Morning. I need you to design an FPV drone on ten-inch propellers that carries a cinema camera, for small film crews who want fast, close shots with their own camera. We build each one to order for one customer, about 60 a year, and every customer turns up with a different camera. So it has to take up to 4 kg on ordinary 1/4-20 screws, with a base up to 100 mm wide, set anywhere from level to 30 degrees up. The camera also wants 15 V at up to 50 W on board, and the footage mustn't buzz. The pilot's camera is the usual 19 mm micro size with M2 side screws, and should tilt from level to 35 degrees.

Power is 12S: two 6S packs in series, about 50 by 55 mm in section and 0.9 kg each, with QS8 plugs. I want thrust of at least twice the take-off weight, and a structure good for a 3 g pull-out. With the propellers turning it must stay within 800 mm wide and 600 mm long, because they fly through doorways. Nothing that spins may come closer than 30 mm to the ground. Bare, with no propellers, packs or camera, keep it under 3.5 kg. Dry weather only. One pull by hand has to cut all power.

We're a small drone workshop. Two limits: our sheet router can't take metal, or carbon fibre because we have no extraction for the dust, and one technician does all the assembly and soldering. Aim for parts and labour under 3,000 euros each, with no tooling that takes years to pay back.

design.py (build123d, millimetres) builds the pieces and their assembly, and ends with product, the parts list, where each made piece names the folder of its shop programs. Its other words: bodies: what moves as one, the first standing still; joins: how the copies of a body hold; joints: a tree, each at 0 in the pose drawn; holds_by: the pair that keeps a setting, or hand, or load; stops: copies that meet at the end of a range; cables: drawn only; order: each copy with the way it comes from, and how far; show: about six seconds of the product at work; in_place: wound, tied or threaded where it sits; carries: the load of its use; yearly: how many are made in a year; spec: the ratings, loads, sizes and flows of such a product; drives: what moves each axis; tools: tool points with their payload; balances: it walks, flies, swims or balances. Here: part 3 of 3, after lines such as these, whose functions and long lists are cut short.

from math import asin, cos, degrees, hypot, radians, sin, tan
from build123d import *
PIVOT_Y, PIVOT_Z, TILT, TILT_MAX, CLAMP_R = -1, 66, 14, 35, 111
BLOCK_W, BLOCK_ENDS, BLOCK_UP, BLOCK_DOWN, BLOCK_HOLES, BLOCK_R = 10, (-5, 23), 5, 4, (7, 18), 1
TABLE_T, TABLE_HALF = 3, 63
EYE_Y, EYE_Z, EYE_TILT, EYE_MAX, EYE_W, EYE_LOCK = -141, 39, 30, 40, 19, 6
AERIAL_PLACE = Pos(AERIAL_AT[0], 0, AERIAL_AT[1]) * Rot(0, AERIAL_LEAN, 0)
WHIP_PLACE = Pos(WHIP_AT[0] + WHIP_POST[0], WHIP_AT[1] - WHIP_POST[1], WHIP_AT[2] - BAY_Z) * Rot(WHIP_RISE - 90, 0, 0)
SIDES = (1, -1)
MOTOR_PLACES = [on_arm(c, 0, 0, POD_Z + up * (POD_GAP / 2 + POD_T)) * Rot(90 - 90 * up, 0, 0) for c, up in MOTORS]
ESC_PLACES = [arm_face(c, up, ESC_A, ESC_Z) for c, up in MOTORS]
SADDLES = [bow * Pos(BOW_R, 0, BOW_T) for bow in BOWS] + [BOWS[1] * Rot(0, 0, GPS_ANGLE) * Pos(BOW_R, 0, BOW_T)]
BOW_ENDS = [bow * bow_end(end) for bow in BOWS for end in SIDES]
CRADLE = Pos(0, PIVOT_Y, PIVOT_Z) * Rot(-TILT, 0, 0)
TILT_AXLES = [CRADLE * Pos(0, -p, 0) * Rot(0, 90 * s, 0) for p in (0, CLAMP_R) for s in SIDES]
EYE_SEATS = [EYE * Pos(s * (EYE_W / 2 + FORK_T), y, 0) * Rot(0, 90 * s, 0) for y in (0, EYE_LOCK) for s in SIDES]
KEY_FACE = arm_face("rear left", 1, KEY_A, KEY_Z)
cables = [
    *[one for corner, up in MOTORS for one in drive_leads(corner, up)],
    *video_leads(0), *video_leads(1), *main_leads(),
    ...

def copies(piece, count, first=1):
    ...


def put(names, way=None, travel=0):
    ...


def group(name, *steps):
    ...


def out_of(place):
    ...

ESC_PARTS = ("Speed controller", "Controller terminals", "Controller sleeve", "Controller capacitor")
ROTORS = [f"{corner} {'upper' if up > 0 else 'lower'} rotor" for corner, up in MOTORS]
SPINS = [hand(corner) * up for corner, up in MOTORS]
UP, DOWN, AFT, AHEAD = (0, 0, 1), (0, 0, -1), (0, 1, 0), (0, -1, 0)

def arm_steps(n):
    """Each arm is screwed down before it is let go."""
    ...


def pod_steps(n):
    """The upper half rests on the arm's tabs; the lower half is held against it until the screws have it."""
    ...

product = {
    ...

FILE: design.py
    "joints": [
        *[{"name": rotor, "type": "hinge", "on": "frame", "moves": rotor, "at": list(place.position), "axis": [0, 0, 1]} for rotor, place in zip(ROTORS, MOTOR_PLACES)],
        {"name": "camera tilt", "type": "hinge", "on": "frame", "moves": "cradle", "at": [0, PIVOT_Y, PIVOT_Z], "axis": [-1, 0, 0],
         "range": [-TILT, TILT_MAX - TILT], "holds_by": ["Tilt washer-3", "Cheek-1"]},
        {"name": "pilot tilt", "type": "hinge", "on": "frame", "moves": "pilot camera", "at": [0, EYE_Y, EYE_Z], "axis": [-1, 0, 0],
         "range": [-EYE_TILT, EYE_MAX - EYE_TILT], "holds_by": ["Pilot camera-1", "Camera fork-1"]},
    ],
    "stops": [
        *[{"joint": "camera tilt", "at": at, "between": ["Tilt screw-3", "Cheek-1"]} for at in (-TILT, TILT_MAX - TILT)],
        *[{"joint": "pilot tilt", "at": at, "between": ["Camera screw-3", "Camera fork-1"]} for at in (-EYE_TILT, EYE_MAX - EYE_TILT)],
    ],
    # 500 KV gives 0.019 N m per ampere: 24 A rated at 12,000 rpm, and at the controllers' limit of 42 A a 10 inch propeller turns at 16,000 rpm
    "drives": [{"joint": rotor, "by": [f"Motor stator-{m}", f"Motor magnets-{m}"], "rated": 0.45, "peak": 0.8, "speed": 96000} for m, rotor in enumerate(ROTORS, 1)],
    "tools": [{"on": "Camera plate-1", "at": list((CRADLE * Pos(0, -CLAMP_R / 2, BLOCK_UP + TABLE_T)).position), "payload_kg": 4}],
    "balances": True,
    "carries": [{"on": ["Camera plate-1"], "newtons": 40}, {"on": ["Grip pad-1"], "newtons": 18}],
    "cables": cables,
    # Screws without a lock nut take medium thread locker, except the tilt and lug screws; each bolt stands 2 mm or more out of its lock nut.
    # Posts and leads are soldered to the power board on a hot plate, with both its faces open, before it goes in;
    # the feeds' far ends are then soldered to the controllers on the arms, and the mains are laid, before the top plate goes on.
    # The link and the mains are soldered to their plugs before these are glued in. The pod screws stay a turn loose until the side braces are in.
    "order": [
        put("Bottom plate-1"),
        put(copies("Standoff", 16), UP, 10), put(copies("Bottom screw", 16), DOWN, 14), put("Lead guard-1", UP, 30),
        *[step for n in range(1, 5) for step in arm_steps(n)],
        *[step for n in range(1, 5) for step in pod_steps(n)],
        *[put(f"Side brace-{n}", (s, 0, 0), 30) for n, s in enumerate(SIDES, 1)], put(copies("Brace bolt", 4), UP, 60), put(copies("Brace nut", 4), DOWN, 50),
        *[put([f"{part}-{m}" for part in ESC_PARTS], out_of(place), 12) for m, place in enumerate(ESC_PLACES, 1)],
        {"put": copies("Cable tie", 4), "in_place": "tied"},
        put(copies("Stack screw", 4), DOWN, 33), put(copies("Low spacer", 4), UP, 30),
        group("power", put("Power board-1"), put(copies("Bus post", 2), UP, 6)), put("@power", UP, 30), put(copies("High spacer", 4), UP, 24),
        put(["Video unit-1", "Camera regulator-1", "Radio receiver-1", "Dipole antenna-1", "USB port-1"], UP, 30), put(copies("Video screw", 4) + copies("Port screw", 2), DOWN, 10),
        group("inlets", put("Series link-1"), put(copies("Pack inlet", 2), AFT, 12)),
        group("tail", put("Tail holder-1"), put("@inlets", AHEAD, 30)), put("@tail", UP, 30),
        put(copies("Cable lug", 2), UP, 20), put(copies("Lug washer", 2), UP, 16), put(copies("Lug screw", 2), UP, 16), put("Terminal cap-1", UP, 10),
        put(copies("Clip spacer", 2), UP, 10), put(copies("Lead clip", 2), UP, 16), put(copies("Clip bolt", 2), UP, 30), put(copies("Clip nut", 2), DOWN, 12),
        group("controller", put("Flight controller-1"), put(copies("Grommet", 4), UP, 6)), put("@controller", UP, 14), put(copies("Stack nut", 4), UP, 10),
        group("whip", put("Whip holder-1"), put("Whip antenna-1", out_of(WHIP_PLACE), 25)), put("@whip", UP, 30),
        group("fork", put("Camera fork-1"), put(copies("Fork insert", 2), UP, 6)), put("@fork", UP, 30), put(["Pilot camera-1", "Pilot lens-1"], AHEAD, 30),
        *[put(f"{piece}-{n}", out_of(seat), 10) for n, seat in enumerate(EYE_SEATS, 1) for piece in ("Fork washer", "Camera screw")],
        group("roof", put("Top plate-1"), put(copies("Press nut", 6), DOWN, 5)), put("@roof", UP, 120), put(copies("Top screw", 16) + copies("Fork screw", 2), UP, 14),
        put(copies("Root bolt", 4), UP, 45), put(copies("Root nut", 4), DOWN, 12),
        group("key", put("Key holder-1"), put("Key socket-1", UP, 28)), put("@key", UP, 50),
        put(copies("Key bolt", 2), out_of(KEY_FACE), 28), put(copies("Key nut", 2), -out_of(KEY_FACE), 10),
        put(copies("Elbow brace", 2), UP, 12), put(copies("Cross dowel", 4), UP, 8),
        *[put(f"Elbow screw-{n}", out_of(end), 28) for n, end in enumerate(BOW_ENDS, 1)],
        put([*copies("Antenna holder", 2), "GPS tray-1"], UP, 12), put(copies("Saddle bolt", 3), UP, 26), put(copies("Saddle nut", 3), DOWN, 10),
        put(["GPS receiver-1", "GPS patch-1", "GPS plug-1"], UP, 10),
        *[put([f"Video antenna-{n}", f"Antenna cap-{n}"], out_of(SADDLES[n - 1] * AERIAL_PLACE), 32) for n in (1, 2)],
        *[put([f"SMA coupling-{n}", f"SMA boot-{n}"], DOWN, 20) for n in (1, 2)],
        put("Grip pad-1", UP, 10),
        put(copies("Damper sleeve", 6), UP, 10), put(copies("Lower gel ring", 6), UP, 16),
        group("deck", put("Damped deck-1"), put([*copies("Cheek", 2), *copies("Pivot lug", 2), "Camera outlet-1"], UP, 10),
              put(copies("Square nut", 3), (1, 0, 0), 10), put(copies("Square nut", 3, 4), (-1, 0, 0), 10), put(copies("Deck screw", 6), DOWN, 14)),
        put("@deck", UP, 110),
        put(copies("Upper gel ring", 6), UP, 8), put(copies("Damper cap", 6), UP, 8), put(copies("Damper screw", 6), UP, 24),
        group("table", put("Camera plate-1"), put(copies("Tilt block", 4), -out_of(CRADLE), 10), put(copies("Plate screw", 8), out_of(CRADLE), 14)),
        put("@table", UP, 90), *[put([f"Tilt screw-{n}", f"Tilt washer-{n}"], out_of(axle), 14) for n, axle in enumerate(TILT_AXLES, 1)],
        {"put": ["Front strap-1", "Buckle-1"], "in_place": "threaded"}, {"put": ["Rear strap-1", "Buckle-2"], "in_place": "threaded"},
        put(["Arming key-1", "Key sheath-1", "Key loop-1"], UP, 16),
    ],
    "show": [
        {"move": {"camera tilt": -TILT, "pilot tilt": -EYE_TILT}, "seconds": 0.8},
        {"move": {"camera tilt": TILT_MAX - TILT, "pilot tilt": EYE_MAX - EYE_TILT}, "seconds": 1.2},
        {"move": {"camera tilt": 0, "pilot tilt": 0}, "seconds": 0.6},
        {"move": {rotor: 360 * spin for rotor, spin in zip(ROTORS, SPINS)}, "seconds": 1.2},
        {"move": {rotor: 2520 * spin for rotor, spin in zip(ROTORS, SPINS)}, "seconds": 2.4, "steady": True},
    ],
    "spec": {
        "grams": 2600,
        "volts": 44.4,
        "mates": [["Motor shaft-1", "M5"]],
        "loads": [  # a pull-out at 3 g: camera, packs, and the full thrust of one pair
            {"on": "Camera plate-1", "newtons": 120, "way": list(DOWN)},
            {"on": "Grip pad-1", "newtons": 54, "way": list(DOWN)},
            {"on": "Motor plate-1", "newtons": 76, "way": list(UP)},
        ],
    },
}
